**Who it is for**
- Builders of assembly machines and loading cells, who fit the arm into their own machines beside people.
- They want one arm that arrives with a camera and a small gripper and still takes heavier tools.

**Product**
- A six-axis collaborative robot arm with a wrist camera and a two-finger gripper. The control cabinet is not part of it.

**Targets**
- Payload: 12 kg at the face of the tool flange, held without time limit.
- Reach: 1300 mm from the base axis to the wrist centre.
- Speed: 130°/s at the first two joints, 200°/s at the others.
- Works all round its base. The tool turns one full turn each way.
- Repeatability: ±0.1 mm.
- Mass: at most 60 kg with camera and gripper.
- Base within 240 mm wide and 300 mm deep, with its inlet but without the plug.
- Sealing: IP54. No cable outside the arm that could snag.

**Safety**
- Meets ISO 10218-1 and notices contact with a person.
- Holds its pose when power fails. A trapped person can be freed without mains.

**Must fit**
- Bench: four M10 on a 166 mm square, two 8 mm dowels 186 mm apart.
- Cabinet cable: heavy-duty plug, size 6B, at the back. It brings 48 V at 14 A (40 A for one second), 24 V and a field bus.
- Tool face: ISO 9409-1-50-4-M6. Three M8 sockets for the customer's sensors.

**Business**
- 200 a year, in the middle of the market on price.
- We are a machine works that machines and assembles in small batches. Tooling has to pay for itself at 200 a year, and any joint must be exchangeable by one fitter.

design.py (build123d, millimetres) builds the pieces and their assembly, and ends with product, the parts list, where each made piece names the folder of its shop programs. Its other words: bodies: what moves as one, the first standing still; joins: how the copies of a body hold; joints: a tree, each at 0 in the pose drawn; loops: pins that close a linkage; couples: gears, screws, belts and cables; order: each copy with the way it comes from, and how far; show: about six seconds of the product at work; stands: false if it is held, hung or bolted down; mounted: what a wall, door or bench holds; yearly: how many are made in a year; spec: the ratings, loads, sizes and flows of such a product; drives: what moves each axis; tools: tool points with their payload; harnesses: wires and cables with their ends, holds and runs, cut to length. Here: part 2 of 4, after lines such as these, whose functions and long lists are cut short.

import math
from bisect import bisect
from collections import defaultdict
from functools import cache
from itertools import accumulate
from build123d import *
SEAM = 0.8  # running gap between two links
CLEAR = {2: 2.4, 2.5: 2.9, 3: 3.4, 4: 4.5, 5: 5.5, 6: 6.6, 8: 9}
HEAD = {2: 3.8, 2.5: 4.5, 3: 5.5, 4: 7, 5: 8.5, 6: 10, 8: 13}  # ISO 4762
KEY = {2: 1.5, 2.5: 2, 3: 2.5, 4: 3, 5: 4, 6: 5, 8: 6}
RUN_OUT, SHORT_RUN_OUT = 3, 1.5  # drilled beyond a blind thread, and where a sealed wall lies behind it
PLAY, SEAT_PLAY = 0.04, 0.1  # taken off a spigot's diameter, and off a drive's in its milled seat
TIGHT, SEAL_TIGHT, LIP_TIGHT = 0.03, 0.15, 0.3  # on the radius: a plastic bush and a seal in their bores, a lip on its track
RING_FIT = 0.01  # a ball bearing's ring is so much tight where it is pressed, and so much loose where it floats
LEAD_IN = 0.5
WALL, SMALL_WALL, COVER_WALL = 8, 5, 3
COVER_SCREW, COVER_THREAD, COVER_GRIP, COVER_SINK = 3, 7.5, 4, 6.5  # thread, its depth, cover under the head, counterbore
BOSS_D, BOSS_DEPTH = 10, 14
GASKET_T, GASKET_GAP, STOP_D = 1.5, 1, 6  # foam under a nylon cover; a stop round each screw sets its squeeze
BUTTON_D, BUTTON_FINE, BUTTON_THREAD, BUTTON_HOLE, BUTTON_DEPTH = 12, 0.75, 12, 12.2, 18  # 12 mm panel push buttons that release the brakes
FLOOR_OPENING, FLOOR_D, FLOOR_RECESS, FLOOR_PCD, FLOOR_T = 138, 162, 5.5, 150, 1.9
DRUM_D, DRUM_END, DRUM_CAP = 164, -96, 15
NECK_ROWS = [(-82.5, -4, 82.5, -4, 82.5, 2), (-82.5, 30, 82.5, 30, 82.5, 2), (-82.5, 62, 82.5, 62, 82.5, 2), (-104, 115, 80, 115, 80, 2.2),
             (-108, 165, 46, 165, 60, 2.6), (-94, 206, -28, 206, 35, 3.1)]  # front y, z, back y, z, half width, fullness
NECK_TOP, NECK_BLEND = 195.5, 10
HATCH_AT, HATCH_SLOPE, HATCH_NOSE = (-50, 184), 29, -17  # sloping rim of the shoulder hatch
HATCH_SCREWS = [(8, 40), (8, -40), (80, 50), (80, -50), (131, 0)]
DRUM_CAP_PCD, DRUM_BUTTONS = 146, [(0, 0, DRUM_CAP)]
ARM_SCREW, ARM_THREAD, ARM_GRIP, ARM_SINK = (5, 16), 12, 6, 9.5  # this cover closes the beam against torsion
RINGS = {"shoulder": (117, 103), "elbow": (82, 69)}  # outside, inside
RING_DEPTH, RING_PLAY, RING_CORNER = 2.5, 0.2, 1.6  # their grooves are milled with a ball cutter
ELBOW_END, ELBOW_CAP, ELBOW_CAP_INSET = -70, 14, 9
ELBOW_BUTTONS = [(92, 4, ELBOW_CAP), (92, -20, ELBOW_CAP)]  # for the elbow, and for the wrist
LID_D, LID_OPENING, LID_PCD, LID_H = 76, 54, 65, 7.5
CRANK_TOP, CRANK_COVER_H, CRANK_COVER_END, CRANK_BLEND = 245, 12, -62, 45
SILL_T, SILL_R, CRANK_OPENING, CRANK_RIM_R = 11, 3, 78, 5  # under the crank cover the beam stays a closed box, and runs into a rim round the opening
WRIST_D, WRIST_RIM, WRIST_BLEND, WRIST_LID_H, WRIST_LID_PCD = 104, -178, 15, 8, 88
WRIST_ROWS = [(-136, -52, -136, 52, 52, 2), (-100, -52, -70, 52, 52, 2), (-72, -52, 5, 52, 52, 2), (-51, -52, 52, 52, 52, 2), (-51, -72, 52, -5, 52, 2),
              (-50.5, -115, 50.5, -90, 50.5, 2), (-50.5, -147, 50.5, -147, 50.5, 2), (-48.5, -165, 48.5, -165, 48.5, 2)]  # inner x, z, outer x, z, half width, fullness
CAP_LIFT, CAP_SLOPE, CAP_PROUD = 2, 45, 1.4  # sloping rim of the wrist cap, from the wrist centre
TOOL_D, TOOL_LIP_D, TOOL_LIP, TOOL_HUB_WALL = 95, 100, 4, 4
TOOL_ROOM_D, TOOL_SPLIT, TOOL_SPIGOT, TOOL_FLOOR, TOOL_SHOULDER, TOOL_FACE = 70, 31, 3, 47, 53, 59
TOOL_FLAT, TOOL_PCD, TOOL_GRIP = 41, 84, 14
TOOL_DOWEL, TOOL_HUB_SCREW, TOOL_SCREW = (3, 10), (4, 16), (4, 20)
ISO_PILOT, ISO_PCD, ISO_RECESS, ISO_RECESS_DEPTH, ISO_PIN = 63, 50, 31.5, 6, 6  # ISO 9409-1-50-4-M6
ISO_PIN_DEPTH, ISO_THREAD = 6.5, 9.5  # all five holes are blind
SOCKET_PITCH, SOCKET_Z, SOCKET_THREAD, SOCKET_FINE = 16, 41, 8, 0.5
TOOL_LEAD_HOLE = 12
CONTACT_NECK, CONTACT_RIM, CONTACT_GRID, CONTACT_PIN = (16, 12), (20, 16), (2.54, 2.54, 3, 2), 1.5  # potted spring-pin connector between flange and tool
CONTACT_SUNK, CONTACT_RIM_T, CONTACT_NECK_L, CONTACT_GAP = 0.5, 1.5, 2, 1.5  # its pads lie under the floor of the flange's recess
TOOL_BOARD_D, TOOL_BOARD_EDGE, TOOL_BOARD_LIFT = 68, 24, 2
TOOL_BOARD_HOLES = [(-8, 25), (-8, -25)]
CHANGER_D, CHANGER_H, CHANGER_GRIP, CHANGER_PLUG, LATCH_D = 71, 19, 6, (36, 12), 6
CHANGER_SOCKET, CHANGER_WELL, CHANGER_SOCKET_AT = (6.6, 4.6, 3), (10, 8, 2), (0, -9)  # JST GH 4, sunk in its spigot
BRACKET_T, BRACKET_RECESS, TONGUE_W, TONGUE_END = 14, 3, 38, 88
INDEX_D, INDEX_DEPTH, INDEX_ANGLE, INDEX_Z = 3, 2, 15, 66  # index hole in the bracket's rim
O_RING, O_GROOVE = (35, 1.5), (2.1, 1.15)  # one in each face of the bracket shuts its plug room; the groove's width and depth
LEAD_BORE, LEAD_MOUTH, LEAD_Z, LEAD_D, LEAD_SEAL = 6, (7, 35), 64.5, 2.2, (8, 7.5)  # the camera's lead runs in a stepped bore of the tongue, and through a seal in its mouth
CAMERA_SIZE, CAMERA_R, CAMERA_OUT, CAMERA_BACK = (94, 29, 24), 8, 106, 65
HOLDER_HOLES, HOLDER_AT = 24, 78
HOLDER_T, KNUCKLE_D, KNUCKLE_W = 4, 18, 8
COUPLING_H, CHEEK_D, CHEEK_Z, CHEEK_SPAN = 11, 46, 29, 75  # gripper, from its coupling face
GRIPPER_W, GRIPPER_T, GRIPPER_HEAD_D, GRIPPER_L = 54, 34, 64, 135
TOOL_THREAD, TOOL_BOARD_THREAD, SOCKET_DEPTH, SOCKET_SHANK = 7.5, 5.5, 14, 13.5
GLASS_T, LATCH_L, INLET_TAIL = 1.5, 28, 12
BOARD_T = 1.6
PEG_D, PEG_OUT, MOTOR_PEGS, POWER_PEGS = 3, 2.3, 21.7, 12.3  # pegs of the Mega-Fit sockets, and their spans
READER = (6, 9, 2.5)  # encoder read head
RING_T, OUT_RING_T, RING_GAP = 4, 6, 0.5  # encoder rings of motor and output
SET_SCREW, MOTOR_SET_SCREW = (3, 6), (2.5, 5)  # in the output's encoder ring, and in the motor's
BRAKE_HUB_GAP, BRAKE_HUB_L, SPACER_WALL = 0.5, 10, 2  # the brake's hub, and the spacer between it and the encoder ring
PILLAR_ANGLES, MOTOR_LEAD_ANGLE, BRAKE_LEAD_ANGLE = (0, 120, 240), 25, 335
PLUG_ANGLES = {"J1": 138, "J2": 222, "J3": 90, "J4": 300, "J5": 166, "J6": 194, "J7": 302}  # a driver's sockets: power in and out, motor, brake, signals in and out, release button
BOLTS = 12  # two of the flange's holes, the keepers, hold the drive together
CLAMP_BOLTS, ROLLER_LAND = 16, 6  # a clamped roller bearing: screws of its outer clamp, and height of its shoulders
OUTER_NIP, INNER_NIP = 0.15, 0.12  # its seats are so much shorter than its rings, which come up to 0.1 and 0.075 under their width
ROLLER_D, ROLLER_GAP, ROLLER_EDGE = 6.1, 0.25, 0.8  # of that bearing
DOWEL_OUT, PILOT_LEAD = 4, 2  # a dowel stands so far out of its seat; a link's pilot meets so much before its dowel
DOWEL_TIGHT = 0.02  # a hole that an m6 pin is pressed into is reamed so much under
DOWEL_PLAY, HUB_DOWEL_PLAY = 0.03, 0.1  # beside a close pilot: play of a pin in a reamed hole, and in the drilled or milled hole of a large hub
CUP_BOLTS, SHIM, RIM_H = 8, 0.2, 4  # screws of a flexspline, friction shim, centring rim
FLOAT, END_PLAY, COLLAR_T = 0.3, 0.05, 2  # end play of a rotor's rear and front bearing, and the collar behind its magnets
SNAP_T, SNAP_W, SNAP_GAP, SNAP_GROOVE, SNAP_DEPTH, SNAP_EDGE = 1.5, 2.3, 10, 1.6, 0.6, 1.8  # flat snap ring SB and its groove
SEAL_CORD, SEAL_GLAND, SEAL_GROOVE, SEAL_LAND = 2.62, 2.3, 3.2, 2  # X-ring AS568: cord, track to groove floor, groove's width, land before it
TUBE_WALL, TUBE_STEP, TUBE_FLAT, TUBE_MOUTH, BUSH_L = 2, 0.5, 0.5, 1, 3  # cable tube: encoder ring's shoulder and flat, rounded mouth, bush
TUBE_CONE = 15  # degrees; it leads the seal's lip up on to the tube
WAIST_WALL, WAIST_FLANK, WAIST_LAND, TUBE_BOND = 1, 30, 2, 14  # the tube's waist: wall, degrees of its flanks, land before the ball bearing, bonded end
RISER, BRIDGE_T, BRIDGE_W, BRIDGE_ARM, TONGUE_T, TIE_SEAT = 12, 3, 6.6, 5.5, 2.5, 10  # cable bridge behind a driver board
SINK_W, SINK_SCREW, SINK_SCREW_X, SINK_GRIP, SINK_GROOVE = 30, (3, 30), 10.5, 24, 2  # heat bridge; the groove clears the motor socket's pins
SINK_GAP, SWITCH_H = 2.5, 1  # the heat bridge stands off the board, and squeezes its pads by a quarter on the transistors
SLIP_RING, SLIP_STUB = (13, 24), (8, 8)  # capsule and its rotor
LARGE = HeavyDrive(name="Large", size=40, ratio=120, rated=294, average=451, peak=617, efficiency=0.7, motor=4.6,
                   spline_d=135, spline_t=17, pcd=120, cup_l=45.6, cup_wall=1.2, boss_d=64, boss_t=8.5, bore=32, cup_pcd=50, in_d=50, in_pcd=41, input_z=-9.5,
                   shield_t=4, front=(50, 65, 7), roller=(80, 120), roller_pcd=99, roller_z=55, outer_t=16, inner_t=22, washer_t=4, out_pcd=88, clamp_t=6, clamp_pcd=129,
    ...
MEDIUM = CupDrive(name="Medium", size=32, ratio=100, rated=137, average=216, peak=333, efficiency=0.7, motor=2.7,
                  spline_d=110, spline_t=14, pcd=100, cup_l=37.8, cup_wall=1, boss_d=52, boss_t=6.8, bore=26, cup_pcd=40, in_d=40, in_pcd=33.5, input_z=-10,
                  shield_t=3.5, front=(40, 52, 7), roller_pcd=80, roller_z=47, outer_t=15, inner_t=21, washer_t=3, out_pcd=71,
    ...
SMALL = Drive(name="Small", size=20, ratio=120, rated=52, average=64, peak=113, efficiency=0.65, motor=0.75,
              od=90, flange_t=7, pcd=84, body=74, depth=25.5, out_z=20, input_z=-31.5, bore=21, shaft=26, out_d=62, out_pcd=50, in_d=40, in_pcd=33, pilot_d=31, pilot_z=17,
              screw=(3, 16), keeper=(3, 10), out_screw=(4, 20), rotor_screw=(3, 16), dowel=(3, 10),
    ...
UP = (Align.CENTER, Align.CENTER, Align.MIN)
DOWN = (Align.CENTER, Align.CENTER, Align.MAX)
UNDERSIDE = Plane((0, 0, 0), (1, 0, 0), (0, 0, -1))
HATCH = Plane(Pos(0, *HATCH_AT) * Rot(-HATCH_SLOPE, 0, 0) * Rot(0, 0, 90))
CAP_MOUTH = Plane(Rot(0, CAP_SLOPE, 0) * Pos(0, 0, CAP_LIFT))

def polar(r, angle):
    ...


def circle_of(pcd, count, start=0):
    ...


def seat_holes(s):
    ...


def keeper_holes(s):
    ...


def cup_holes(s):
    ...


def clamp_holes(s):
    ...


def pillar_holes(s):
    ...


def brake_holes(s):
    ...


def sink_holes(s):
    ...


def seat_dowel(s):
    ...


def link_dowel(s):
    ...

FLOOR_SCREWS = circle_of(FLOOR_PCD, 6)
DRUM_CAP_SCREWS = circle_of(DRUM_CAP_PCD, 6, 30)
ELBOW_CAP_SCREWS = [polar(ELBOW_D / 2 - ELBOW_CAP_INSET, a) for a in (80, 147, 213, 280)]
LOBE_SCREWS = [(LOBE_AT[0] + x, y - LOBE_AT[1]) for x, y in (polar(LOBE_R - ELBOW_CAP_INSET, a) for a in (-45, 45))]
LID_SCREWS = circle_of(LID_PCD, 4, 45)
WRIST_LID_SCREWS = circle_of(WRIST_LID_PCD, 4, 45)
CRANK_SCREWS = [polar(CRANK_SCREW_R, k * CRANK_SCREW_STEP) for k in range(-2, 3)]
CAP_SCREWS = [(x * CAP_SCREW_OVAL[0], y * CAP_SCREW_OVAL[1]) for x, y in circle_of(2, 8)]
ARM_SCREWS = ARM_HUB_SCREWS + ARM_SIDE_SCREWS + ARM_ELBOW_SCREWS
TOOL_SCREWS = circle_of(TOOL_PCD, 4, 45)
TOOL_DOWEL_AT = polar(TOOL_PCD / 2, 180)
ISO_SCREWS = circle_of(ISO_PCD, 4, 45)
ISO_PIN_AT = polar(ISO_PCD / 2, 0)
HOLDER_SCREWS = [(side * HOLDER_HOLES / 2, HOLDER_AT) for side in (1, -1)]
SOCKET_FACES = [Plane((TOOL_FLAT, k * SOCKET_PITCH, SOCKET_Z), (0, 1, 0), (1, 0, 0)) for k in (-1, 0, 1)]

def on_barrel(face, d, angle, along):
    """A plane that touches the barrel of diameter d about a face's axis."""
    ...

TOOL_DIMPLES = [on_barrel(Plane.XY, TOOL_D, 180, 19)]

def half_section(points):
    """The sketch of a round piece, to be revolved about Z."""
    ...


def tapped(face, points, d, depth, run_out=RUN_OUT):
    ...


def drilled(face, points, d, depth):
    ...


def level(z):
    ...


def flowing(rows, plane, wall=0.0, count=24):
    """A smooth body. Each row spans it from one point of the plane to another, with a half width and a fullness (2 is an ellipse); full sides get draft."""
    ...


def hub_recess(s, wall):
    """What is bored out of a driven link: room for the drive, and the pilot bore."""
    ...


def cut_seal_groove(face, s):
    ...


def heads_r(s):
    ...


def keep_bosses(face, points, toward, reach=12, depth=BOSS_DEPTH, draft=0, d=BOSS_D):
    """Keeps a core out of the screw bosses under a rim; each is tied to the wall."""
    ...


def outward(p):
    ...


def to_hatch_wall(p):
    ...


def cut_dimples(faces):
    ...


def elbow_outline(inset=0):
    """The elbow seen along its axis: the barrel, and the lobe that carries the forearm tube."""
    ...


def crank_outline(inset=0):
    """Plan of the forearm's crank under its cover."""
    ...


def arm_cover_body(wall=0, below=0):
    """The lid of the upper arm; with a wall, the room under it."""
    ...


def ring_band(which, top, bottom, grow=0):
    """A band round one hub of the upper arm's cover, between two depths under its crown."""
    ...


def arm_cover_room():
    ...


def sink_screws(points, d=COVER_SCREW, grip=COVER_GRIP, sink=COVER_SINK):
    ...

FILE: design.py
def hollowed(outside, inside, screws, toward=outward):
    """A cover: its outer body, less the room between the screw bosses and that of its gasket."""
    with BuildPart() as room:
        add(inside)
        keep_bosses(level(100), screws, toward, 30, 110, d=BOSS_D + 1)
    with BuildPart() as cover:
        add(outside)
        add(room.part.solids().sort_by(SortBy.VOLUME)[-1], mode=Mode.SUBTRACT)
        split(bisect_by=level(GASKET_GAP))
        with Locations(*screws):
            Cylinder(STOP_D / 2, GASKET_GAP, align=UP)
        sink_screws(screws)
    return cover.part


def gasket_under(cover):
    """Foam in the shape of a cover's rim, as cut; it goes round each screw's stop."""
    rim = cover.faces().filter_by(Plane.XY).filter_by_position(Axis.Z, GASKET_GAP / 2, GASKET_T).sort_by(SortBy.AREA)[-1]
    with BuildPart() as gasket:
        extrude(Pos(0, 0, -GASKET_GAP) * rim, GASKET_T, dir=(0, 0, 1))
    return gasket.part


def flat_cover(outline, height, edge, screws, buttons=()):
    bodies = []
    for wall in (0, COVER_WALL):
        with BuildPart() as body:
            extrude(outline(wall * 1.4), height - wall, dir=(0, 0, 1))
            fillet(body.edges().group_by(Axis.Z)[-1], edge - wall)
            if buttons and not wall:
                drilled(Plane.XY, buttons, BUTTON_HOLE, height)
        bodies.append(body.part)
    return hollowed(*bodies, screws)


def round_outline(d):
    return lambda inset: Face(Wire.make_circle(d / 2 - inset))


def make_drum_cap():
    return flat_cover(round_outline(DRUM_D), DRUM_CAP, DRUM_CAP - 2, DRUM_CAP_SCREWS, DRUM_BUTTONS)


def make_elbow_cap():
    return flat_cover(elbow_outline, ELBOW_CAP, ELBOW_CAP - 4, ELBOW_CAP_SCREWS + LOBE_SCREWS, ELBOW_BUTTONS)


def make_tube_lid():
    return flat_cover(round_outline(LID_D), LID_H, LID_H / 2, LID_SCREWS)


def make_crank_cover():
    return flat_cover(crank_outline, CRANK_COVER_H, CRANK_COVER_H / 2, CRANK_SCREWS)


def make_wrist_lid():
    return flat_cover(round_outline(WRIST_D), WRIST_LID_H, WRIST_LID_H - 2, WRIST_LID_SCREWS)


def make_shoulder_hatch():
    bodies = []
    for wall in (0, COVER_WALL):
        with BuildPart() as body:
            add(flowing(NECK_ROWS, Plane(HATCH.location.inverse() * Plane.YZ.location), wall * 1.3, 16))
            split(bisect_by=Plane(HATCH.location.inverse() * Pos(0, 0, NECK_TOP - wall)), keep=Keep.BOTTOM)
            split(bisect_by=level(-wall))
            split(bisect_by=Plane.YZ.offset(HATCH_NOSE + 2 * wall))
        bodies.append(body.part)
    return hollowed(*bodies, HATCH_SCREWS, to_hatch_wall)


def make_wrist_cap():
    bodies = []
    for wall in (0, COVER_WALL):
        with BuildPart() as body:
            add(flowing(WRIST_ROWS, Plane(CAP_MOUTH.location.inverse() * Plane.XZ.location), wall * 1.2 - CAP_PROUD, 32))
            split(bisect_by=level(-wall))
        bodies.append(body.part)
    return hollowed(*bodies, CAP_SCREWS)


def make_shoulder_hatch_gasket():
    return gasket_under(make_shoulder_hatch())


def make_drum_cap_gasket():
    return gasket_under(make_drum_cap())


def make_elbow_cap_gasket():
    return gasket_under(make_elbow_cap())


def make_tube_lid_gasket():
    return gasket_under(make_tube_lid())


def make_crank_cover_gasket():
    """It ends where the radius of the seat begins."""
    with BuildPart() as gasket:
        add(gasket_under(make_crank_cover()))
        split(bisect_by=Plane.YZ.offset(CRANK_COVER_END + SILL_R))
    return gasket.part


def make_wrist_lid_gasket():
    return gasket_under(make_wrist_lid())


def make_wrist_cap_gasket():
    return gasket_under(make_wrist_cap())


def rounded_band(which, top, bottom, grow=0):
    with BuildPart() as band:
        add(ring_band(which, top, bottom, grow))
        floor = band.faces().filter_by(GeomType.CYLINDER, reverse=True).sort_by(Axis.Z)[0]
        fillet(floor.edges(), RING_CORNER)
    return band.part


def make_arm_cover():
    with BuildPart() as cover:
        add(arm_cover_body())
        add(arm_cover_room(), mode=Mode.SUBTRACT)
        for which in RINGS:
            add(rounded_band(which, -1, RING_DEPTH, RING_PLAY), mode=Mode.SUBTRACT)
        sink_screws(ARM_SCREWS, ARM_SCREW[0], ARM_GRIP, ARM_SINK)
    return cover.part


def make_shoulder_ring():
    return rounded_band("shoulder", -0.3, RING_DEPTH - RING_PLAY)


def make_elbow_ring():
    return rounded_band("elbow", -0.3, RING_DEPTH - RING_PLAY)


def make_floor_plate():
    with BuildPart() as plate:
        Cylinder(FLOOR_D / 2 - 0.5, FLOOR_T, align=UP)
        drilled(level(FLOOR_T), FLOOR_SCREWS, CLEAR[COVER_SCREW], FLOOR_T)
    return plate.part


# ---- Joint drives, made pieces ----
def motor_housing_outline(s):
    """Outside and inside, each from the reducer's seat to the back."""
    r, pilot, lip = (s.case_d - SEAT_PLAY) / 2, -s.collar_t - 10, s.bearing[1] / 2 - 1.2
    stator, coils, floor = s.stator_d / 2 + 0.025, s.stator_d / 2 - s.rim + 1, s.wall_z - s.bearing[2] - FLOAT
    outside = [(s.od / 2, 0, LEAD_IN), (s.od / 2, -s.collar_t), (r, -s.collar_t), (r, pilot), (r - 0.3, pilot - 1), (r - 0.3, s.back_z, LEAD_IN)]
    step = [(s.body / 2, -s.depth - 0.5), (stator, -s.depth - 0.5, LEAD_IN)] if s.body > s.stator_d else []
    inside = [(max(s.body / 2, stator), 0, LEAD_IN), *step, (stator, s.stack_z), (coils, s.stack_z), (coils, s.wall_z),
              (s.bearing[1] / 2, s.wall_z, LEAD_IN), (s.bearing[1] / 2, floor), (lip, floor), (lip, s.back_z)]
    return outside, inside


def make_motor_housing(s):
    outside, inside = motor_housing_outline(s)
    wall = s.wall_z - s.back_z
    with BuildPart() as housing:
        revolve(half_section(outside + inside[::-1]), Axis.Z)
        drilled(Plane.XY, seat_holes(s), CLEAR[s.screw[0]], s.collar_t)
        drilled(Plane.XY, keeper_holes(s), CLEAR[s.keeper[0]] if s.clamped else s.keeper[0], s.collar_t)
        if s.clamped:
            drilled(level(-s.keeper_grip), keeper_holes(s), HEAD[s.keeper[0]] + 1, s.collar_t)
        drilled(Plane.XY, [seat_dowel(s)], s.dowel[0] - DOWEL_TIGHT, s.collar_t)
        drilled(level(s.wall_z), back_threads(s), 3, wall)
        drilled(level(s.wall_z), brake_holes(s), s.brake_screw[0], wall)
        drilled(level(s.wall_z), [polar(lead_r(s), MOTOR_LEAD_ANGLE)], s.lead_hole, wall)
    return housing.part


def back_threads(s):
    return pillar_holes(s) + (sink_holes(s) if s.sunk else [])


def lead_r(s):
    return s.pillar_r - 0.5


def rotor_shaft_outline(s):
    """Outside and inside, each from the reducer's end to the encoder's. On a cup set its nose shuts the front bearing's inner ring in."""
    collar, drum, seat = s.rotor_bore / 2 + 2.5, (s.rotor_bore - PLAY) / 2, (s.bearing[0] + RING_FIT) / 2
    past, steady = s.wall_z - s.bearing[2], (s.steady[1] - RING_FIT) / 2
    if s.sunk:
        mouth, nose, floor = s.front_z - END_PLAY, s.in_d / 2 + 2, s.steady_z - s.tube_seal[1] - 1
        front = [(nose, mouth, 0.3), (nose, s.stack_top + COLLAR_T), (collar, s.stack_top + COLLAR_T, LEAD_IN)]
        seal = [(s.tube_seal[0] / 2, s.steady_z), (s.tube_seal[0] / 2, floor)]
    else:
        mouth, floor = s.input_z + 4, s.steady_z
        front, seal = [(collar, mouth, LEAD_IN)], []
    outside = [*front, (collar, s.stack_top), (drum, s.stack_top), (drum, s.drum_z, LEAD_IN), (seat + 1, s.drum_z), (seat + 1, s.wall_z),
               (seat, s.wall_z), (seat, past), (tail_d(s) / 2 - PLAY / 2, past - 1), (tail_d(s) / 2 - PLAY / 2, s.shaft_end, 0.3)]
    inside = [(s.in_d / 2, mouth, LEAD_IN), (s.in_d / 2, s.input_z), (steady, s.input_z, 0.3), (steady, s.steady_z), *seal, (s.shaft_bore / 2, floor), (s.shaft_bore / 2, s.shaft_end)]
    return outside, inside


def tail_d(s):
    return s.bearing[0] - 0.2


def flat_at(s):
    return tail_d(s) / 2 - s.bearing[0] / 34


def make_rotor_shaft(s):
    outside, inside = rotor_shaft_outline(s)
    with BuildPart() as shaft:
        revolve(half_section(outside + inside[::-1]), Axis.Z)
        drilled(level(s.input_z), circle_of(s.in_pcd, 6), CLEAR[s.rotor_screw[0]], s.input_z - s.drum_z)
        with Locations((flat_at(s), 0, s.brake_hub_z)):  # the flat drives brake and encoder, and its end is their shoulder
            Box(5, 30, 40, align=(Align.MIN, Align.CENTER, Align.MAX), mode=Mode.SUBTRACT)
    return shaft.part


def ring_section(bore, outside, z0, z1):
    return [(bore / 2, z0, 0.3), (outside / 2, z0, 0.3), (outside / 2, z1, 0.3), (bore / 2, z1, 0.3)]


def ring_spacer_section(s):
    return ring_section(s.bearing[0], s.bearing[0] + 2 * SPACER_WALL, s.shaft_end + RING_T, s.brake_hub_z - BRAKE_HUB_L)


def make_ring_spacer(s):
    """It keeps the brake's hub on the shaft's shoulder, and its length gives the motor's encoder ring its gap."""
    with BuildPart() as spacer:
        revolve(half_section(ring_spacer_section(s)), Axis.Z)
    return spacer.part


def bolted_ring(section, points, d):
    """A turned ring with holes right through for screws of size d."""
    with BuildPart() as ring:
        revolve(half_section(section), Axis.Z)
        with Locations(*points):
            Hole(CLEAR[d] / 2)
    return ring.part


def front_shield_section(s):
    """It centres the circular spline on the motor, carries the front bearing between a lip and a snap ring, and keeps the grease in."""
    top, pilot, boss, seat, stop = s.shield_t + RIM_H, s.body / 2, s.front[1] / 2 + 4, s.front[1] / 2 + 0.015, s.front_z + s.front[2]
    low = s.front_z - SNAP_GROOVE - SNAP_EDGE
    return [(seat, low, 0.3), (boss, low, LEAD_IN), (boss, -2.5), (pilot, -2.5, LEAD_IN), (pilot, 0), (s.od / 2, 0, LEAD_IN), (s.od / 2, top, LEAD_IN),
            (s.spline_d / 2, top, LEAD_IN), (s.spline_d / 2, s.shield_t), (cup_room(s), s.shield_t), (cup_room(s), s.shield_t - 1), (seat - 1.5, s.shield_t - 1), (seat - 1.5, stop), (seat, stop)]


def cup_room(s):
    return math.ceil(s.teeth_d / 2 + 1)


def snap_d(s):
    return s.front[1] + 2 * SNAP_DEPTH


def make_front_shield(s):
    with BuildPart() as shield:
        add(bolted_ring(front_shield_section(s), circle_of(s.pcd, BOLTS), s.screw[0]))
        drilled(level(s.front_z), [(0, 0)], snap_d(s), SNAP_GROOVE)
    return shield.part

def bearing_housing_section(s):
    """It stands on the circular spline, round the cup, and centres the roller bearing; the joint's seal runs on its outside."""
    low, spline = s.spline_top - RIM_H, s.spline_d / 2
    top, seat = (s.flange_t - OUTER_NIP, s.roller[1] / 2) if s.clamped else (s.roller_z + RIM_H, spline)
    return [(spline, low, LEAD_IN), (s.od / 2, low, LEAD_IN), (s.od / 2, top - 3), (s.od / 2 - 1, top), (seat, top, LEAD_IN), (seat, s.roller_z),
            (cup_room(s), s.roller_z), (cup_room(s), s.spline_top), (spline, s.spline_top)]


def make_bearing_housing(s):
    if not s.clamped:
        return bolted_ring(bearing_housing_section(s), circle_of(s.pcd, BOLTS), s.screw[0])
    with BuildPart() as housing:
        revolve(half_section(bearing_housing_section(s)), Axis.Z)
        tapped(UNDERSIDE.offset(-s.spline_top), circle_of(s.pcd, BOLTS), s.screw[0], s.case_thread)
        tapped(level(s.flange_t - OUTER_NIP), clamp_holes(s), s.clamp_screw[0], s.clamp_thread)
    return housing.part


def outer_clamp_section(s):
    """It presses the roller bearing's split outer ring shut; the joint's seal passes over it."""
    return ring_section(s.roller[1] - 2 * ROLLER_LAND, s.od - 2, s.flange_t, s.flange_t + s.clamp_t)


def make_outer_clamp(s):
    return bolted_ring(outer_clamp_section(s), clamp_holes(s), s.clamp_screw[0])


def inner_clamp_section(s):
    """The cup's screws draw it against the roller bearing's inner ring; it stands clear of the cup's floor."""
    low, boss, r = s.cup_z + SHIM, s.boss_d / 2, s.roller[0] / 2 + ROLLER_LAND
    return [(s.bore / 2, low, 0.3), (boss, low), (boss + 1, low + 1), (r, low + 1, 0.3), (r, s.roller_z, 0.3), (s.bore / 2, s.roller_z, 0.3)]


def make_inner_clamp(s):
    return bolted_ring(inner_clamp_section(s), cup_holes(s), s.cup_screw[0])


def washer_section(s):
    return ring_section(s.bore, s.boss_d, s.washer_z, s.washer_z + s.washer_t)


def make_cup_washer(s):
    return bolted_ring(washer_section(s), cup_holes(s), s.cup_screw[0])


def journal_end(s):
    return s.roller_z + SHIM + INNER_NIP


def output_flange_section(s):
    """A spigot for the link, and seats for the cable tube and a clamped roller bearing. Its pilot centres the flexspline, or goes into the recess of a closed reducer."""
    face, spigot, r, pilot = s.out_z + s.disc_t, (s.spigot_d - PLAY) / 2, heads_r(s) + 1, (s.pilot_d - PLAY / 2) / 2
    tube, lip = (s.tube_d + PLAY) / 2, s.tube_bore / 2 + 1
    under = [(pilot, s.out_z)]
    if s.clamped:
        seat, land = (s.roller[0] - RING_FIT) / 2, s.roller[0] / 2 + ROLLER_LAND
        under = [(land + 3, s.out_z), (land + 2.5, s.flange_t), (seat, s.flange_t), (seat, journal_end(s), LEAD_IN), (pilot, journal_end(s))]
    return [(spigot, s.spigot_top, LEAD_IN), (spigot, face), (r, face, LEAD_IN), (r, s.out_z, LEAD_IN), *under, (pilot, s.pilot_z, LEAD_IN),
            (tube, s.pilot_z, LEAD_IN), (tube, s.tube_top), (lip, s.tube_top), (lip, s.spigot_top, 0.3)]


def flange_holes_depth(s):
    return s.out_z + s.disc_t - s.flange_t if s.clamped else s.disc_t


def make_output_flange(s):
    with BuildPart() as flange:
        revolve(half_section(output_flange_section(s)), Axis.Z)
        drilled(level(s.out_z + s.disc_t), circle_of(s.out_pcd, BOLTS), s.out_screw[0] if s.sunk else CLEAR[s.out_screw[0]], flange_holes_depth(s))
        drilled(level(s.out_z + s.disc_t), [link_dowel(s)], s.dowel[0] - DOWEL_TIGHT, flange_holes_depth(s))
        if s.clamped:
            tapped(UNDERSIDE.offset(-journal_end(s)), cup_holes(s), s.cup_screw[0], s.cup_thread)
        elif s.sunk:
            drilled(level(s.spigot_top), cup_holes(s), s.cup_screw[0], s.spigot_top - s.out_z)
    return flange.part


def make_sleeve(bore, outside, z0, z1, edge=0.0):
    with BuildPart() as sleeve:
        with BuildSketch(level(z0)):
            Circle(outside / 2)
            Circle(bore / 2, mode=Mode.SUBTRACT)
        extrude(amount=z1 - z0)
        if edge:
            chamfer(sleeve.edges().filter_by(GeomType.CIRCLE), edge)
    return sleeve.part


def tube_flat(s):
    return s.ring_seat / 2 - TUBE_FLAT


def tube_waist(s):
    """In a cup set the tube is thinned between its ball bearing and its bonded end, so that it follows the rotor's axis and spares that bearing."""
    r, waist, flank = (s.tube_d - RING_FIT) / 2, s.tube_bore / 2 + WAIST_WALL, (TUBE_WALL - WAIST_WALL) / math.tan(math.radians(WAIST_FLANK))
    low, top = s.input_z + WAIST_LAND, s.tube_top - TUBE_BOND
    return [(r, low), (waist, low + flank), (waist, top - flank), (r, top)] if s.sunk else []


def cable_tube_outline(s):
    r, seat, cone = (s.tube_d - RING_FIT) / 2, (s.ring_seat - RING_FIT) / 2, TUBE_STEP / math.tan(math.radians(TUBE_CONE))
    return [(seat - 0.3, s.tube_end), (seat, s.tube_end + 0.3), (seat, s.out_ring_z), (r, s.out_ring_z + cone), *tube_waist(s), (r, s.tube_top - LEAD_IN), (r - LEAD_IN, s.tube_top)]


def make_cable_tube(s):
    """Ground for its ball bearing and seal, which go on over a cone. A flat gives the output's encoder ring its angle, and the flat's end its gap."""
    bore = s.tube_bore / 2
    with BuildPart() as tube:
        revolve(half_section([(bore, s.tube_end), *cable_tube_outline(s), (bore, s.tube_top)]), Axis.Z)
        fillet(tube.edges().filter_by(GeomType.CIRCLE).group_by(Axis.Z)[0].sort_by(SortBy.RADIUS)[0], TUBE_MOUTH)
        with Locations((tube_flat(s), 0, s.out_ring_z)):
            Box(2, s.tube_d, 2 * OUT_RING_T, align=(Align.MIN, Align.CENTER, Align.MAX), mode=Mode.SUBTRACT)
    return tube.part


def heat_bridge_outline(s):
    with BuildSketch() as plan:
        Circle(s.board_d / 2)
        with Locations((0, s.ring_d / 2 + 1)):
            Rectangle(SINK_W, s.board_d, align=(Align.CENTER, Align.MIN), mode=Mode.INTERSECT)
        fillet(plan.vertices(), 2)
    return plan.sketch


def make_heat_bridge(s):
    """It stands on the motor housing, reaches over the brake, and takes the heat of both rows of transistors through gap pads."""
    face, height = UNDERSIDE.offset(-s.board_z - SINK_GAP), s.pillar - SINK_GAP
    with BuildPart() as sink:
        extrude(level(s.back_z) * heat_bridge_outline(s), height, dir=(0, 0, -1))
        drilled(level(s.back_z), [(0, 0)], s.brake_d + 2, s.brake_l + 1)
        drilled(level(s.back_z), sink_holes(s), CLEAR[SINK_SCREW[0]], height)
        drilled(level(s.back_z - SINK_GRIP), sink_holes(s), COVER_SINK, height)
        with Locations(face), Locations((0, -s.plug_r)):
            Box(SINK_W, s.groove_w, SINK_GROOVE, align=DOWN, mode=Mode.SUBTRACT)
    return sink.part


def make_cable_bridge(s):
    """Three arms and a tongue beside the axis. The harness is tied to the tongue's end, so that it twists in the tube's middle and its plugs lie still."""
    root, back = s.bridge_z - BRIDGE_T, s.bundle / 2 + TONGUE_T
    with BuildPart() as bridge:
        with BuildSketch(level(s.bridge_z)):
            Circle(s.tube_d / 2 + 4)
            with PolarLocations(s.pillar_r / 2, len(PILLAR_ANGLES)):
                Rectangle(s.pillar_r, BRIDGE_ARM)
            with Locations(*pillar_holes(s)):
                Circle(BRIDGE_W / 2)
            Circle(s.tube_d / 2, mode=Mode.SUBTRACT)
            with Locations((s.bundle / 2, 0)):
                Rectangle(s.tube_d / 2, BRIDGE_W, align=(Align.MIN, Align.CENTER))
        extrude(amount=-BRIDGE_T)
        with BuildSketch(level(root)), Locations((back - TONGUE_T / 2, 0)):
            RectangleRounded(TONGUE_T, BRIDGE_W, 0.8)
        extrude(amount=-s.tongue)
        if s.tongue > TIE_SEAT:
            with BuildSketch(Plane.XZ):  # a rib steadies a long tongue
                Polygon((back, root), (back, s.tongue_end + TIE_SEAT), (s.pillar_r - BRIDGE_W - 4, root), align=None)
            extrude(amount=BRIDGE_T / 2, both=True)
        with Locations((back, 0, s.tongue_end)):  # keeps the tie on
            Box(TONGUE_T, BRIDGE_W - 2, 2, align=UP)
        drilled(level(s.bridge_z), pillar_holes(s), CLEAR[3], BRIDGE_T)
    return bridge.part


def socket_pegs(s):
    sockets = {LARGE: [("J3", s.plug_r, MOTOR_PEGS), ("J1", s.chain_r, POWER_PEGS), ("J2", s.chain_r, POWER_PEGS)], MEDIUM: [("J1", s.chain_r, POWER_PEGS)], SMALL: []}[s]
    return [Rot(0, 0, -PLUG_ANGLES[ref]) * Pos(r + PEG_OUT, side * span / 2) for ref, r, span in sockets for side in (1, -1)]


def make_driver_board(s, pegs=True):
    """The plugs' side is up, so the board lies face down on its pillars."""
    with BuildPart() as board:
        with BuildSketch():
            Circle(s.board_d / 2)
            Circle(s.tube_d / 2 + 1, mode=Mode.SUBTRACT)
            with Locations(*pillar_holes(s)):
                Circle(1.6, mode=Mode.SUBTRACT)
            if pegs and socket_pegs(s):
                with Locations(*socket_pegs(s)):
                    Circle(PEG_D / 2, mode=Mode.SUBTRACT)
            for angle in (MOTOR_LEAD_ANGLE, BRAKE_LEAD_ANGLE):  # notches for the leads
                with Locations(Rot(0, 0, angle) * Pos(lead_r(s) + 10, 0)):
                    SlotCenterToCenter(20, s.lead_hole + 1, mode=Mode.SUBTRACT)
        extrude(amount=BOARD_T)
    return board.part


# ---- Joint drives, bought pieces ----
def make_circular_spline(s):  # the fine teeth of spline and cup are smooth faces
    return bolted_ring(ring_section(s.teeth_d, s.spline_d - PLAY, s.shield_t, s.spline_top), circle_of(s.pcd, BOLTS), s.screw[0])


def make_flexspline(s):
    r, t, boss, floor = s.teeth_d / 2 - 0.2, s.cup_wall, s.boss_d / 2, s.cup_z - s.cup_wall / 2
    return bolted_ring([(s.bore / 2, s.cup_z), (boss, s.cup_z), (boss, floor), (r - t / 2, floor, 3.5 * t), (r - t / 2, s.spline_top + t), (r, s.spline_top), (r, s.shield_t),
                        (r - 1.5 * t, s.shield_t), (r - 1.5 * t, floor - t, 3 * t), (boss, floor - t), (boss, s.cup_z - s.boss_t), (s.bore / 2, s.cup_z - s.boss_t)],
                       cup_holes(s), s.cup_screw[0])


def input_thread(s):
    return 1.5 * s.rotor_screw[0]


def make_wave_generator(s):
    """The cam in its thin ball bearing, on a hollow hub."""
    r, end, seat, stop, low = s.teeth_d / 2 - 0.25 - 1.5 * s.cup_wall, (s.in_d - PLAY) / 2, (s.front[0] + RING_FIT) / 2, s.front_z + s.front[2], s.shield_t + 0.3
    with BuildPart() as cam:  # its oval of a few tenths is round
        revolve(half_section([(s.bore / 2, s.input_z), (end, s.input_z, LEAD_IN), (end, s.front_z - 0.4), (seat, s.front_z), (seat, stop), (seat + 1.5, stop), (seat + 1.5, low),
                              (r, low, LEAD_IN), (r, s.spline_top, LEAD_IN), (r - 3, s.spline_top), (r - 3, s.spline_top - 3), (r - 9, s.spline_top - 3), (r - 9, s.spline_top),
                              (r - 15, s.spline_top), (r - 15, low + 6), (s.bore / 2, low + 6)]), Axis.Z)
        drilled(UNDERSIDE.offset(-s.input_z), circle_of(s.in_pcd, 6), s.rotor_screw[0], input_thread(s))
    return cam.part


def make_friction_shim(s):
    bore, r = s.bore / 2 + 0.1, s.boss_d / 2
    return bolted_ring([(bore, 0), (r, 0), (r, SHIM), (bore, SHIM)], cup_holes(s), s.cup_screw[0])


def roller_track(s, gap):
    r, middle = s.roller_pcd / 2 + gap, s.roller_z + s.outer_t / 2
    return [(r, s.roller_z), (r, middle - 4.5), (r + 4.5, middle), (r, middle + 4.5), (r, s.flange_t)]


def make_roller_inner_ring(s):  # the row of crossed rollers is one ridge on it
    """The cup's screws clamp it between flexspline and output flange."""
    low, top, boss = s.cup_z + SHIM, s.out_z - SHIM, s.boss_d / 2
    return bolted_ring([(s.bore / 2, low, LEAD_IN), (boss, low), (boss, s.roller_z), *roller_track(s, -0.03), (boss, s.flange_t), (boss, top), (s.bore / 2, top, LEAD_IN)],
                       cup_holes(s), s.cup_screw[0])


def make_roller_outer_ring(s):
    """It is preloaded by its maker, and the drive's long screws pass through it."""
    r = (s.spline_d - PLAY / 2) / 2
    return bolted_ring([*roller_track(s, 0.03), (r, s.flange_t, LEAD_IN), (r, s.roller_z, LEAD_IN)], circle_of(s.pcd, BOLTS), s.screw[0])


def make_clamped_inner_ring(s):  # the row of crossed rollers is one ridge on it
    r, bore, half, middle = s.roller_pcd / 2, s.roller[0] / 2, ROLLER_D / math.sqrt(2), s.outer_t / 2
    with BuildPart() as ring:
        revolve(half_section([(bore, 0, ROLLER_EDGE), (r - ROLLER_GAP, 0), (r - ROLLER_GAP, middle - half), (r, middle - half), (r + half, middle), (r, middle + half),
                              (r - ROLLER_GAP, middle + half), (r - ROLLER_GAP, s.outer_t), (bore, s.outer_t, ROLLER_EDGE)]), Axis.Z)
    return ring.part


def make_clamped_outer_ring(s):
    r, out, half, middle = s.roller_pcd / 2 + ROLLER_GAP, s.roller[1] / 2, ROLLER_D / math.sqrt(2), s.outer_t / 2
    with BuildPart() as ring:
        revolve(half_section([(r, 0), (out, 0, ROLLER_EDGE), (out, s.outer_t, ROLLER_EDGE), (r, s.outer_t), (r, middle + half), (r + half, middle), (r, middle - half)]), Axis.Z)
        with BuildSketch(Plane.XZ), Locations((out, middle)):  # seam between its halves
            Rectangle(ROLLER_EDGE, s.outer_t / 25)
        revolve(axis=Axis.Z, mode=Mode.SUBTRACT)
    return ring.part


def make_snap_ring(s):
    with BuildPart() as ring:
        with BuildSketch(level(s.front_z - END_PLAY)):
            Circle(snap_d(s) / 2)
            Circle(snap_d(s) / 2 - SNAP_W, mode=Mode.SUBTRACT)
            Rectangle(SNAP_GAP, snap_d(s), align=(Align.CENTER, Align.MAX), mode=Mode.SUBTRACT)
        extrude(amount=-SNAP_T)
    return ring.part


def make_reducer_housing(s):
    """The case of a closed reducer, with its gear and the outer race of its crossed roller bearing."""
    r, top, pocket, bore = (s.body - PLAY) / 2, s.out_z - 1, s.out_d / 2 + 0.05, s.shaft / 2 + 0.1
    with BuildPart() as case:
        add(bolted_ring([(bore, -s.depth), (r, -s.depth, 0.8), (r, 0), (s.od / 2, 0), (s.od / 2, s.flange_t, 0.2), (r, s.flange_t), (r, top, 0.8), (pocket, top), (pocket, 2), (bore, 2)],
                        circle_of(s.pcd, BOLTS), s.screw[0]))
        drilled(level(s.flange_t), [seat_dowel(s)], s.dowel[0], s.flange_t)
    return case.part


def output_thread(s):
    return s.out_screw[1] - s.hub_wall - s.disc_t + 1


def make_reducer_output(s):
    with BuildPart() as disc:
        add(make_sleeve(s.shaft + 0.9, s.out_d - PLAY, 2.1, s.out_z, LEAD_IN))
        drilled(level(s.out_z), circle_of(s.out_pcd, BOLTS), s.out_screw[0], output_thread(s))
        drilled(level(s.out_z), [link_dowel(s)], s.dowel[0], DOWEL_OUT + 1)
        drilled(level(s.out_z), [(0, 0)], s.pilot_d, s.out_z - s.pilot_z + 0.5)
    return disc.part


def make_reducer_input(s):
    r, neck, top = (s.in_d - PLAY) / 2, -s.depth - 0.4, s.pilot_z - 1
    with BuildPart() as shaft:
        revolve(half_section([(s.bore / 2, s.input_z), (r, s.input_z, LEAD_IN), (r, neck), (s.shaft / 2, neck), (s.shaft / 2, top, LEAD_IN), (s.bore / 2, top)]), Axis.Z)
        drilled(UNDERSIDE.offset(-s.input_z), circle_of(s.in_pcd, 6), s.rotor_screw[0], input_thread(s))
    return shaft.part


def make_stator_stack(s):
    return make_sleeve(s.gap_d, s.stator_d, s.stack_z, s.stack_top, LEAD_IN)


def make_stator_winding(s):
    """The coil heads at one end of the stack, on their carrier ring."""
    inner, outer = s.gap_d / 2 + 1, s.stator_d / 2 - s.rim
    with BuildPart() as coils:
        add(make_sleeve(2 * inner, 2 * outer, 0, 1))
        with BuildSketch():
            with PolarLocations((inner + outer) / 2, s.slots):
                RectangleRounded(outer - inner - 1, 2 * math.pi * inner / s.slots - 0.8, 2)
        extrude(amount=s.overhang)
    return coils.part


def make_motor_rotor(s):
    return make_sleeve(s.rotor_bore, s.gap_d - 1.2, s.stack_z, s.stack_top, LEAD_IN)


def make_bearing_inner(bore, outside, width):
    """The inner ring with its balls."""
    with BuildPart() as ring:
        add(make_sleeve(bore, bore + (outside - bore) / 3, 0, width, 0.3))
        with Locations((0, 0, width / 2)), PolarLocations((bore + outside) / 4, 14, 10):
            Sphere((outside - bore) / 7, rotation=(0, 90, 0))
    return ring.part


def make_bearing_outer(bore, outside, width):
    with BuildPart() as ring:
        add(make_sleeve(outside - (outside - bore) / 3, outside, 0, width, 0.3))
        with Locations((0, 0, width / 2)):
            Torus((bore + outside) / 4, (outside - bore) / 7 + 0.03, mode=Mode.SUBTRACT)
    return ring.part


def make_tube_seal(s):
    """It shuts the cup's grease in between rotor shaft and cable tube; its lip looks toward the gear."""
    r, out, wide = s.tube_d / 2 - LIP_TIGHT, s.tube_seal[0] / 2 + SEAL_TIGHT, s.tube_seal[1]
    with BuildPart() as seal:
        revolve(half_section([(r + 0.9, 0), (out, 0, 0.4), (out, wide), (out - 1.1, wide), (out - 1.1, 1.2), (r + 1.6, 1.2), (r + 1, wide - 0.3), (r, wide - 0.9)]), Axis.Z)
    return seal.part


def make_brake_body(s):
    """Friction plate, armature and magnet with its springs and coil."""
    r, hub, disc, z = s.brake_d / 2, tail_d(s) / 2 + 3.5, s.brake_pcd / 2 - 3, s.back_z
    with BuildPart() as brake:
        revolve(half_section([(hub, z), (r, z), (r, z - 2), (r - 1, z - 2), (r - 1, z - 5), (r, z - 5), (r, z - s.brake_l, LEAD_IN), (hub, z - s.brake_l),
                              (hub, z - 5), (disc, z - 5), (disc, z - 2), (hub, z - 2)]), Axis.Z)
        drilled(level(z), brake_holes(s), CLEAR[s.brake_screw[0]], s.brake_l)
        with BuildSketch(level(z - s.brake_grip)):
            with PolarLocations(s.brake_pcd / 2 + 5, 3, 60):
                SlotCenterToCenter(10, HEAD[s.brake_screw[0]] + 1)
        extrude(amount=-s.brake_l, mode=Mode.SUBTRACT)
        with Locations(Rot(0, 0, BRAKE_LEAD_ANGLE) * Pos(r + 1.5, 0, z - s.brake_l)):  # outlet of the coil's leads
            Box(7, 6, 6, align=UP)
    return brake.part


def d_bore(s):
    with BuildSketch() as bore:
        Circle(tail_d(s) / 2)
        split(bisect_by=Plane.YZ.offset(flat_at(s) + PLAY / 2), keep=Keep.BOTTOM)
    return bore.sketch


def make_brake_disc(s):
    with BuildPart() as disc:
        with Locations((0, 0, s.brake_hub_z)):
            Cylinder(tail_d(s) / 2 + 3, BRAKE_HUB_L, align=DOWN)
        with Locations((0, 0, s.back_z - 2.1)):
            Cylinder(s.brake_pcd / 2 - 3.5, 2.8, align=DOWN)
        extrude(d_bore(s), 200, both=True, mode=Mode.SUBTRACT)
    return disc.part


def make_motor_encoder_ring(s):
    with BuildPart() as ring:
        with Locations((0, 0, s.shaft_end)):
            Cylinder(s.ring_d / 2, RING_T, align=UP)
        extrude(d_bore(s), 200, both=True, mode=Mode.SUBTRACT)
        drilled(set_screw_face(s, "motor"), [(0, 0)], MOTOR_SET_SCREW[0], s.ring_d / 2)
    return ring.part


def set_screw_face(s, ring):
    return on_barrel(Plane.XY, s.ring_d, 0, s.shaft_end + RING_T / 2 if ring == "motor" else s.out_ring_z - OUT_RING_T / 2)


def set_screw_of(s, ring):
    """Its name and size, and how far under the ring's rim it meets the flat."""
    name, size, flat = ("Motor set screw", MOTOR_SET_SCREW, flat_at(s)) if ring == "motor" else ("Set screw", SET_SCREW, tube_flat(s))
    return name, size, s.ring_d / 2 - flat


def make_output_encoder_ring(s):
    with BuildPart() as ring:
        with BuildSketch(level(s.out_ring_z)):
            Circle(s.ring_d / 2)
        extrude(amount=-OUT_RING_T)
        with BuildSketch(level(s.out_ring_z)):
            Circle(s.ring_seat / 2)
            split(bisect_by=Plane.YZ.offset(tube_flat(s) + RING_FIT), keep=Keep.BOTTOM)
        extrude(amount=-OUT_RING_T, mode=Mode.SUBTRACT)
        drilled(set_screw_face(s, "output"), [(0, 0)], SET_SCREW[0], s.ring_d / 2)
    return ring.part


def make_cable_bush(s):
    """It lines the output flange's lip, as wide as the tube."""
    r, out, top = s.tube_bore / 2, s.tube_bore / 2 + 1 + TIGHT, s.spigot_top
    with BuildPart() as bush:
        revolve(half_section([(r, s.tube_top), (out, s.tube_top, 0.3), (out, top), (r + 4, top), (r + 4, top + 1, 0.4), (r, top + 1)]), Axis.Z)
        fillet(bush.edges().filter_by(GeomType.CIRCLE).group_by(Axis.Z)[-1].sort_by(SortBy.RADIUS)[0], 1.5)
    return bush.part


def make_gap_pad(size):
    """Unsqueezed; it lies on the transistors."""
    with BuildPart() as pad:
        Box(*size, align=UP)
    return pad.part


def make_slip_ring_body():  # its brushes and bearings stay undrawn
    with BuildPart() as capsule:
        Cylinder((SLIP_RING[0] - SEAT_PLAY) / 2, SLIP_RING[1], align=UP)
        chamfer(capsule.edges().filter_by(GeomType.CIRCLE), LEAD_IN)
        Cylinder((SLIP_STUB[0] + PLAY) / 2, SLIP_RING[1] - 4, align=UP, mode=Mode.SUBTRACT)
    return capsule.part


def make_slip_ring_rotor():
    """The flat on its stub lies against the tongue of the cable bridge."""
    with BuildPart() as rotor:
        with Locations((0, 0, -SLIP_STUB[1])):
            Cylinder(SLIP_STUB[0] / 2, SLIP_STUB[1] + SLIP_RING[1] - 4.1, align=UP)
        with Locations((SMALL.bundle / 2, 0)):
            Box(SLIP_STUB[0], *SLIP_STUB, align=(Align.MIN, Align.CENTER, Align.MAX), mode=Mode.SUBTRACT)
    return rotor.part


def make_read_head():
    with BuildPart() as head:
        Box(*READER, align=UP)
        chamfer(head.edges().group_by(Axis.Z)[-1], 0.4)
    return head.part


def make_joint_seal(s):
    """An X-ring, unsqueezed, in the middle of its groove."""
    lobe = SEAL_CORD / 5
    with BuildPart() as seal:
        with BuildSketch(Plane.XZ), Locations(((s.track_d + SEAL_GLAND) / 2, s.seal_z + SEAL_GROOVE / 2)):
            Rectangle(SEAL_CORD - lobe, SEAL_CORD - 2 * lobe)
            Rectangle(SEAL_CORD - 2 * lobe, SEAL_CORD - lobe)
            with GridLocations(SEAL_CORD - 2 * lobe, SEAL_CORD - 2 * lobe, 2, 2):
                Circle(lobe)
        revolve(axis=Axis.Z)
    return seal.part


# ---- Tool end ----
def tool_hub_outline():
    """Outside from the seam to the spigot, and the dish for the screw heads."""
    r, lip, spigot, floor = TOOL_D / 2, TOOL_SPLIT - 2 * TOOL_LIP, (TOOL_ROOM_D - PLAY) / 2, SMALL.hub_z + TOOL_HUB_WALL
    outside = [(r, SEAM, LEAD_IN), (r, lip), (TOOL_LIP_D / 2, lip, LEAD_IN), (TOOL_LIP_D / 2, lip + TOOL_LIP, LEAD_IN), (r, lip + TOOL_LIP), (r, TOOL_SPLIT),
               (spigot, TOOL_SPLIT), (spigot, TOOL_SPLIT + TOOL_SPIGOT, LEAD_IN)]
    return outside, [(spigot - 3, TOOL_SPLIT + TOOL_SPIGOT), (spigot - 3, floor)]


def make_tool_hub():
    outside, dish = tool_hub_outline()
    with BuildPart() as hub:
        revolve(half_section(outside + dish + hub_recess(SMALL, TOOL_HUB_WALL)[::-1]), Axis.Z)
        cut_seal_groove(Plane.XY, SMALL)
        drilled(level(dish[1][1]), circle_of(SMALL.out_pcd, BOLTS), CLEAR[TOOL_HUB_SCREW[0]], TOOL_HUB_WALL)
        drilled(level(dish[1][1]), [link_dowel(SMALL)], SMALL.link_hole, TOOL_HUB_WALL)
        tapped(level(TOOL_SPLIT), TOOL_SCREWS, TOOL_SCREW[0], TOOL_THREAD, SHORT_RUN_OUT)
        drilled(level(TOOL_SPLIT), [TOOL_DOWEL_AT], TOOL_DOWEL[0], TOOL_DOWEL[1] - TOOL_SPIGOT + 1)
        cut_dimples(TOOL_DIMPLES)
    return hub.part


def tool_flange_outline():
    """Outside and inside, each from the tool face back."""
    pilot, floor, hole = (ISO_PILOT - PLAY) / 2, TOOL_FACE - ISO_RECESS_DEPTH, CONTACT_NECK[1] / 2 - 0.2
    outside = [(pilot, TOOL_FACE, LEAD_IN), (pilot, TOOL_SHOULDER), (TOOL_D / 2, TOOL_SHOULDER, 1), (TOOL_D / 2, TOOL_SPLIT)]
    inside = [(ISO_RECESS / 2, TOOL_FACE, LEAD_IN), (ISO_RECESS / 2, floor), (hole, floor), (hole, TOOL_FLOOR), (TOOL_ROOM_D / 2, TOOL_FLOOR), (TOOL_ROOM_D / 2, TOOL_SPLIT, LEAD_IN)]
    return outside, inside


CONTACT_Z = TOOL_FACE - ISO_RECESS_DEPTH - CONTACT_SUNK


def oblong(size, z0, z1, mode=Mode.ADD):
    with BuildSketch(level(z0)) as plan:
        SlotOverall(*size)
    extrude(plan.sketch, z1 - z0, mode=mode)


def make_tool_flange():
    outside, inside = tool_flange_outline()
    with BuildPart() as flange:
        revolve(half_section(outside + inside[::-1]), Axis.Z)
        split(bisect_by=Plane.YZ.offset(TOOL_FLAT), keep=Keep.BOTTOM)
        oblong(CONTACT_NECK, TOOL_FLOOR, TOOL_FACE, Mode.SUBTRACT)
        oblong(CONTACT_RIM, CONTACT_Z - CONTACT_RIM_T, TOOL_FACE, Mode.SUBTRACT)
        tapped(level(TOOL_FACE), ISO_SCREWS, 6, ISO_THREAD, SHORT_RUN_OUT)
        drilled(level(TOOL_FACE), [ISO_PIN_AT], ISO_PIN, ISO_PIN_DEPTH)
        drilled(level(TOOL_SHOULDER), TOOL_SCREWS, CLEAR[4], TOOL_SHOULDER - TOOL_SPLIT)
        drilled(level(TOOL_SHOULDER), TOOL_SCREWS, HEAD[4] + 1, TOOL_SHOULDER - TOOL_SPLIT - TOOL_GRIP)
        drilled(UNDERSIDE.offset(-TOOL_SPLIT), [TOOL_DOWEL_AT], TOOL_DOWEL[0] + DOWEL_PLAY, TOOL_SPIGOT)
        tapped(UNDERSIDE.offset(-TOOL_FLOOR), TOOL_BOARD_HOLES, 2.5, TOOL_BOARD_THREAD)
        for face in SOCKET_FACES:
            drilled(face, [(0, 0)], SOCKET_THREAD, SOCKET_DEPTH)
    return flange.part


def make_tool_board():
    with BuildPart() as board:
        with BuildSketch():
            Circle(TOOL_BOARD_D / 2)
            split(bisect_by=Plane.YZ.offset(TOOL_BOARD_EDGE), keep=Keep.BOTTOM)
            Circle(TOOL_LEAD_HOLE / 2, mode=Mode.SUBTRACT)
            with Locations(*TOOL_BOARD_HOLES):
                Circle(1.35, mode=Mode.SUBTRACT)
        extrude(amount=BOARD_T)
    return board.part


def make_contact_pads():  # it shuts the flange with or without a tool
    under = CONTACT_Z - CONTACT_RIM_T
    with BuildPart() as pads:
        oblong(CONTACT_RIM, under, CONTACT_Z - 0.2)
        oblong(CONTACT_NECK, under - CONTACT_NECK_L, under)
        with Locations((0, 0, CONTACT_Z)), GridLocations(*CONTACT_GRID):
            Cylinder(1, CONTACT_RIM_T, align=DOWN)
    return pads.part


def make_contact_pins():  # its sprung pins are pushed in to their working height
    with BuildPart() as pins:
        oblong(CONTACT_RIM, CONTACT_Z + CONTACT_GAP, TOOL_FACE)
        oblong(CONTACT_NECK, TOOL_FACE, TOOL_FACE + CONTACT_NECK_L)
        with Locations((0, 0, CONTACT_Z)), GridLocations(*CONTACT_GRID):
            Cylinder(CONTACT_PIN / 2, CONTACT_GAP, align=UP)
    return pins.part


def make_board_spacer():
    return make_sleeve(2.7, 5, 0, TOOL_BOARD_LIFT)


def make_tool_socket(pins):  # M8 A-coded, IEC 61076-2-104
    with BuildPart() as socket:
        Cylinder(SOCKET_THREAD / 2, SOCKET_SHANK, align=DOWN)
        with BuildSketch():
            RegularPolygon(5.5, 6, major_radius=False)
        extrude(amount=2.5)
        Cylinder(5, 7, align=UP)
        with BuildSketch(level(7)):
            Circle(4)
            Circle(2.7, mode=Mode.SUBTRACT)
            with PolarLocations(1.7, pins, 45):
                Circle(2 / pins)
        extrude(amount=-6, mode=Mode.SUBTRACT)
    return socket.part


BRACKET_Z = TOOL_FACE - BRACKET_RECESS
CHANGER_Z = BRACKET_Z + BRACKET_T
GRIPPER_Z = CHANGER_Z + CHANGER_H
LATCH_FACE = Plane((CHANGER_D / 2 + 1, 0, GRIPPER_Z - CHANGER_PLUG[1] / 2), (0, 1, 0), (1, 0, 0))
PLUG_ROOM_Z = TOOL_FACE + CONTACT_NECK_L
LEAD_FACE, LEAD_BORE_DEPTH = Plane((0, TONGUE_END, LEAD_Z), (-1, 0, 0), (0, 1, 0)), round(TONGUE_END - ISO_RECESS / 2 + 1)
CAMERA_OUTLET = LEAD_FACE.offset(CAMERA_OUT - CAMERA_SIZE[1] / 2 - TONGUE_END)
INDEX_FACE = on_barrel(Plane.XY, CHANGER_D, INDEX_ANGLE, INDEX_Z)


def sunk_heads(face, points, d):
    """The heads of a bought unit's own screws, in their counterbores."""
    drilled(face, points, HEAD[d] + 0.8, d)
    with Locations(face.offset(-d)), Locations(*points):
        Cylinder(HEAD[d] / 2, d - 0.5, align=UP)
    with BuildSketch(face) as keys, Locations(*points):
        RegularPolygon(KEY[d] / 2, 6, major_radius=False)
    extrude(keys.sketch, -0.8 * d, mode=Mode.SUBTRACT)


def bracket_outline():
    with BuildSketch() as plan:
        Circle(CHANGER_D / 2)
        Rectangle(TONGUE_W, TONGUE_END, align=(Align.CENTER, Align.MIN))
        fillet(plan.vertices().group_by(Axis.Y)[-2], 12)
        fillet(plan.vertices().group_by(Axis.Y)[-1], 4)
    return plan.sketch


def make_camera_bracket():
    back = UNDERSIDE.offset(-BRACKET_Z)
    with BuildPart() as bracket:
        extrude(level(BRACKET_Z) * bracket_outline(), BRACKET_T)
        drilled(back, [(0, 0)], ISO_PILOT + SEAT_PLAY, BRACKET_RECESS)
        drilled(level(CHANGER_Z), [(0, 0)], ISO_RECESS, CHANGER_Z - PLUG_ROOM_Z)
        oblong(CONTACT_NECK, TOOL_FACE, PLUG_ROOM_Z, Mode.SUBTRACT)
        for z in (TOOL_FACE, CHANGER_Z - O_GROOVE[1]):
            add(make_sleeve(O_RING[0], O_RING[0] + 2 * O_GROOVE[0], z, z + O_GROOVE[1]), mode=Mode.SUBTRACT)
        drilled(back, ISO_SCREWS, CLEAR[6], BRACKET_T)
        drilled(back, [ISO_PIN_AT], ISO_PIN + DOWEL_PLAY, BRACKET_T)
        drilled(level(CHANGER_Z), HOLDER_SCREWS, 4, BRACKET_T)
        drilled(INDEX_FACE, [(0, 0)], INDEX_D, INDEX_DEPTH)
        drilled(LEAD_FACE, [(0, 0)], *LEAD_MOUTH)
        drilled(LEAD_FACE, [(0, 0)], LEAD_BORE, LEAD_BORE_DEPTH)
    return bracket.part


def make_o_ring():
    with BuildPart() as ring:
        Torus(sum(O_RING) / 2, O_RING[1] / 2)
    return ring.part

def make_lead_seal():
    """Unsqueezed; it comes on the camera's lead."""
    return make_sleeve(LEAD_D, LEAD_SEAL[0], -LEAD_SEAL[1], 0, LEAD_IN)


def make_camera():
    length, width, height = CAMERA_SIZE
    knuckle = (CAMERA_OUT - 4, CAMERA_BACK - KNUCKLE_D / 2 - 1)
    with BuildPart() as camera:
        with BuildSketch(level(CAMERA_BACK)), Locations((0, CAMERA_OUT)):
            RectangleRounded(length, width, CAMERA_R)
        extrude(amount=height)
        fillet(camera.edges().group_by(Axis.Z)[0], 5)
        with BuildSketch(level(CAMERA_BACK + height * 0.6)), Locations((0, CAMERA_OUT)):  # seam of the case
            RectangleRounded(length + 2, width + 2, CAMERA_R)
            RectangleRounded(length - 1, width - 1, CAMERA_R - 0.5, mode=Mode.SUBTRACT)
        extrude(amount=0.8, mode=Mode.SUBTRACT)
        with BuildSketch(level(CAMERA_BACK + height)), Locations((0, CAMERA_OUT)):
            RectangleRounded(length - 4, width - 4, CAMERA_R - 2)
        extrude(amount=-GLASS_T, mode=Mode.SUBTRACT)
        with Locations(CAMERA_OUTLET):  # moulded outlet of its lead
            Cylinder(LEAD_BORE / 2 - 1, CAMERA_R, align=UP)
        with Locations((0, HOLDER_AT - 8, BRACKET_Z)):  # foot
            Box(TONGUE_W, knuckle[0] - HOLDER_AT + 8, HOLDER_T, align=(Align.CENTER, Align.MIN, Align.MAX))
        with Locations((0, *knuckle)):
            Cylinder(KNUCKLE_D / 3, TONGUE_W + 2 * KNUCKLE_W, rotation=(0, 90, 0))
        for side in (1, -1):
            with BuildSketch(Plane.YZ.offset(side * TONGUE_W / 2)), Locations(knuckle):
                Circle(KNUCKLE_D / 2)
                with Locations((1, 0)):
                    Rectangle(KNUCKLE_D - 4, KNUCKLE_D / 2 + 3, align=(Align.CENTER, Align.MIN))
            extrude(amount=KNUCKLE_W / 2, both=True)
            sunk_heads(Plane((side * (TONGUE_W / 2 + KNUCKLE_W), *knuckle), z_dir=(side, 0, 0)), [(0, 0)], 4)
        drilled(level(BRACKET_Z), HOLDER_SCREWS, CLEAR[4], HOLDER_T)
    return camera.part


def make_camera_glass():
    length, width, height = CAMERA_SIZE
    with BuildPart() as glass:
        with BuildSketch(level(CAMERA_BACK + height)), Locations((0, CAMERA_OUT)):
            RectangleRounded(length - 4, width - 4, CAMERA_R - 2)
        extrude(amount=-GLASS_T)
        drilled(level(CAMERA_BACK + height), [(x, CAMERA_OUT) for x in (-32, -17, 12, 33)], 9, 0.5)  # lenses and projector
    return glass.part


def make_changer():
    with BuildPart() as changer:
        with Locations((0, 0, CHANGER_Z)):
            Cylinder(CHANGER_D / 2, CHANGER_H, align=UP)
            chamfer(changer.edges().filter_by(GeomType.CIRCLE), 1.2)
            Cylinder((ISO_RECESS - PLAY) / 2, 2, align=DOWN)
        drilled(level(GRIPPER_Z), [(0, 0)], *CHANGER_PLUG)
        drilled(level(GRIPPER_Z), ISO_SCREWS, CLEAR[6], CHANGER_H)
        drilled(level(GRIPPER_Z), ISO_SCREWS, HEAD[6] + 1, CHANGER_H - CHANGER_GRIP)
        drilled(UNDERSIDE.offset(-CHANGER_Z), [ISO_PIN_AT], ISO_PIN, 6)
        drilled(LATCH_FACE, [(0, 0)], LATCH_D, LATCH_L)
        with BuildSketch(LATCH_FACE):
            SlotOverall(18.4, 8.4)
        extrude(amount=-5, mode=Mode.SUBTRACT)
        for angle in (80, 280):
            sunk_heads(on_barrel(Plane.XY, CHANGER_D, angle, LATCH_FACE.origin.Z - 1), [(0, 0)], 3)
        with Locations((*CHANGER_SOCKET_AT, CHANGER_Z)):
            Box(*CHANGER_WELL, align=DOWN, mode=Mode.SUBTRACT)
            Box(*CHANGER_SOCKET, align=UP, mode=Mode.SUBTRACT)
    return changer.part


def make_changer_latch():
    with BuildPart() as latch:
        with BuildSketch():
            SlotOverall(18, 8)
        extrude(amount=-5)
        Cylinder((LATCH_D - PLAY) / 2, LATCH_L - 1, align=DOWN)
    return latch.part


def make_gripper_mount():
    """The tool side of the changer, with the two round cheeks that carry the gripper."""
    with BuildPart() as mount:
        Cylinder(CHANGER_D / 2, COUPLING_H, align=UP)
        chamfer(mount.edges().filter_by(GeomType.CIRCLE), 0.8)
        Cylinder((CHANGER_PLUG[0] - PLAY) / 2, CHANGER_PLUG[1] - 0.5, align=DOWN)
        drilled(Plane(Pos(0, 0, -GRIPPER_Z) * LATCH_FACE.location), [(0, 0)], LATCH_D, LATCH_L)
        for side in (1, -1):
            cheek = Plane((side * CHEEK_SPAN / 2, 0, CHEEK_Z), (0, side, 0), (side, 0, 0))
            with Locations(cheek):
                Cylinder(CHEEK_D / 2, (CHEEK_SPAN - GRIPPER_W) / 2, align=DOWN)
            with BuildSketch(level(COUPLING_H - 1)):
                Circle(CHANGER_D / 2 - 1)
                split(bisect_by=cheek.offset((GRIPPER_W - CHEEK_SPAN) / 2))
            extrude(amount=CHEEK_Z - COUPLING_H)
            sunk_heads(cheek, circle_of(CHEEK_D - 11, 2), 2.5)
    return mount.part
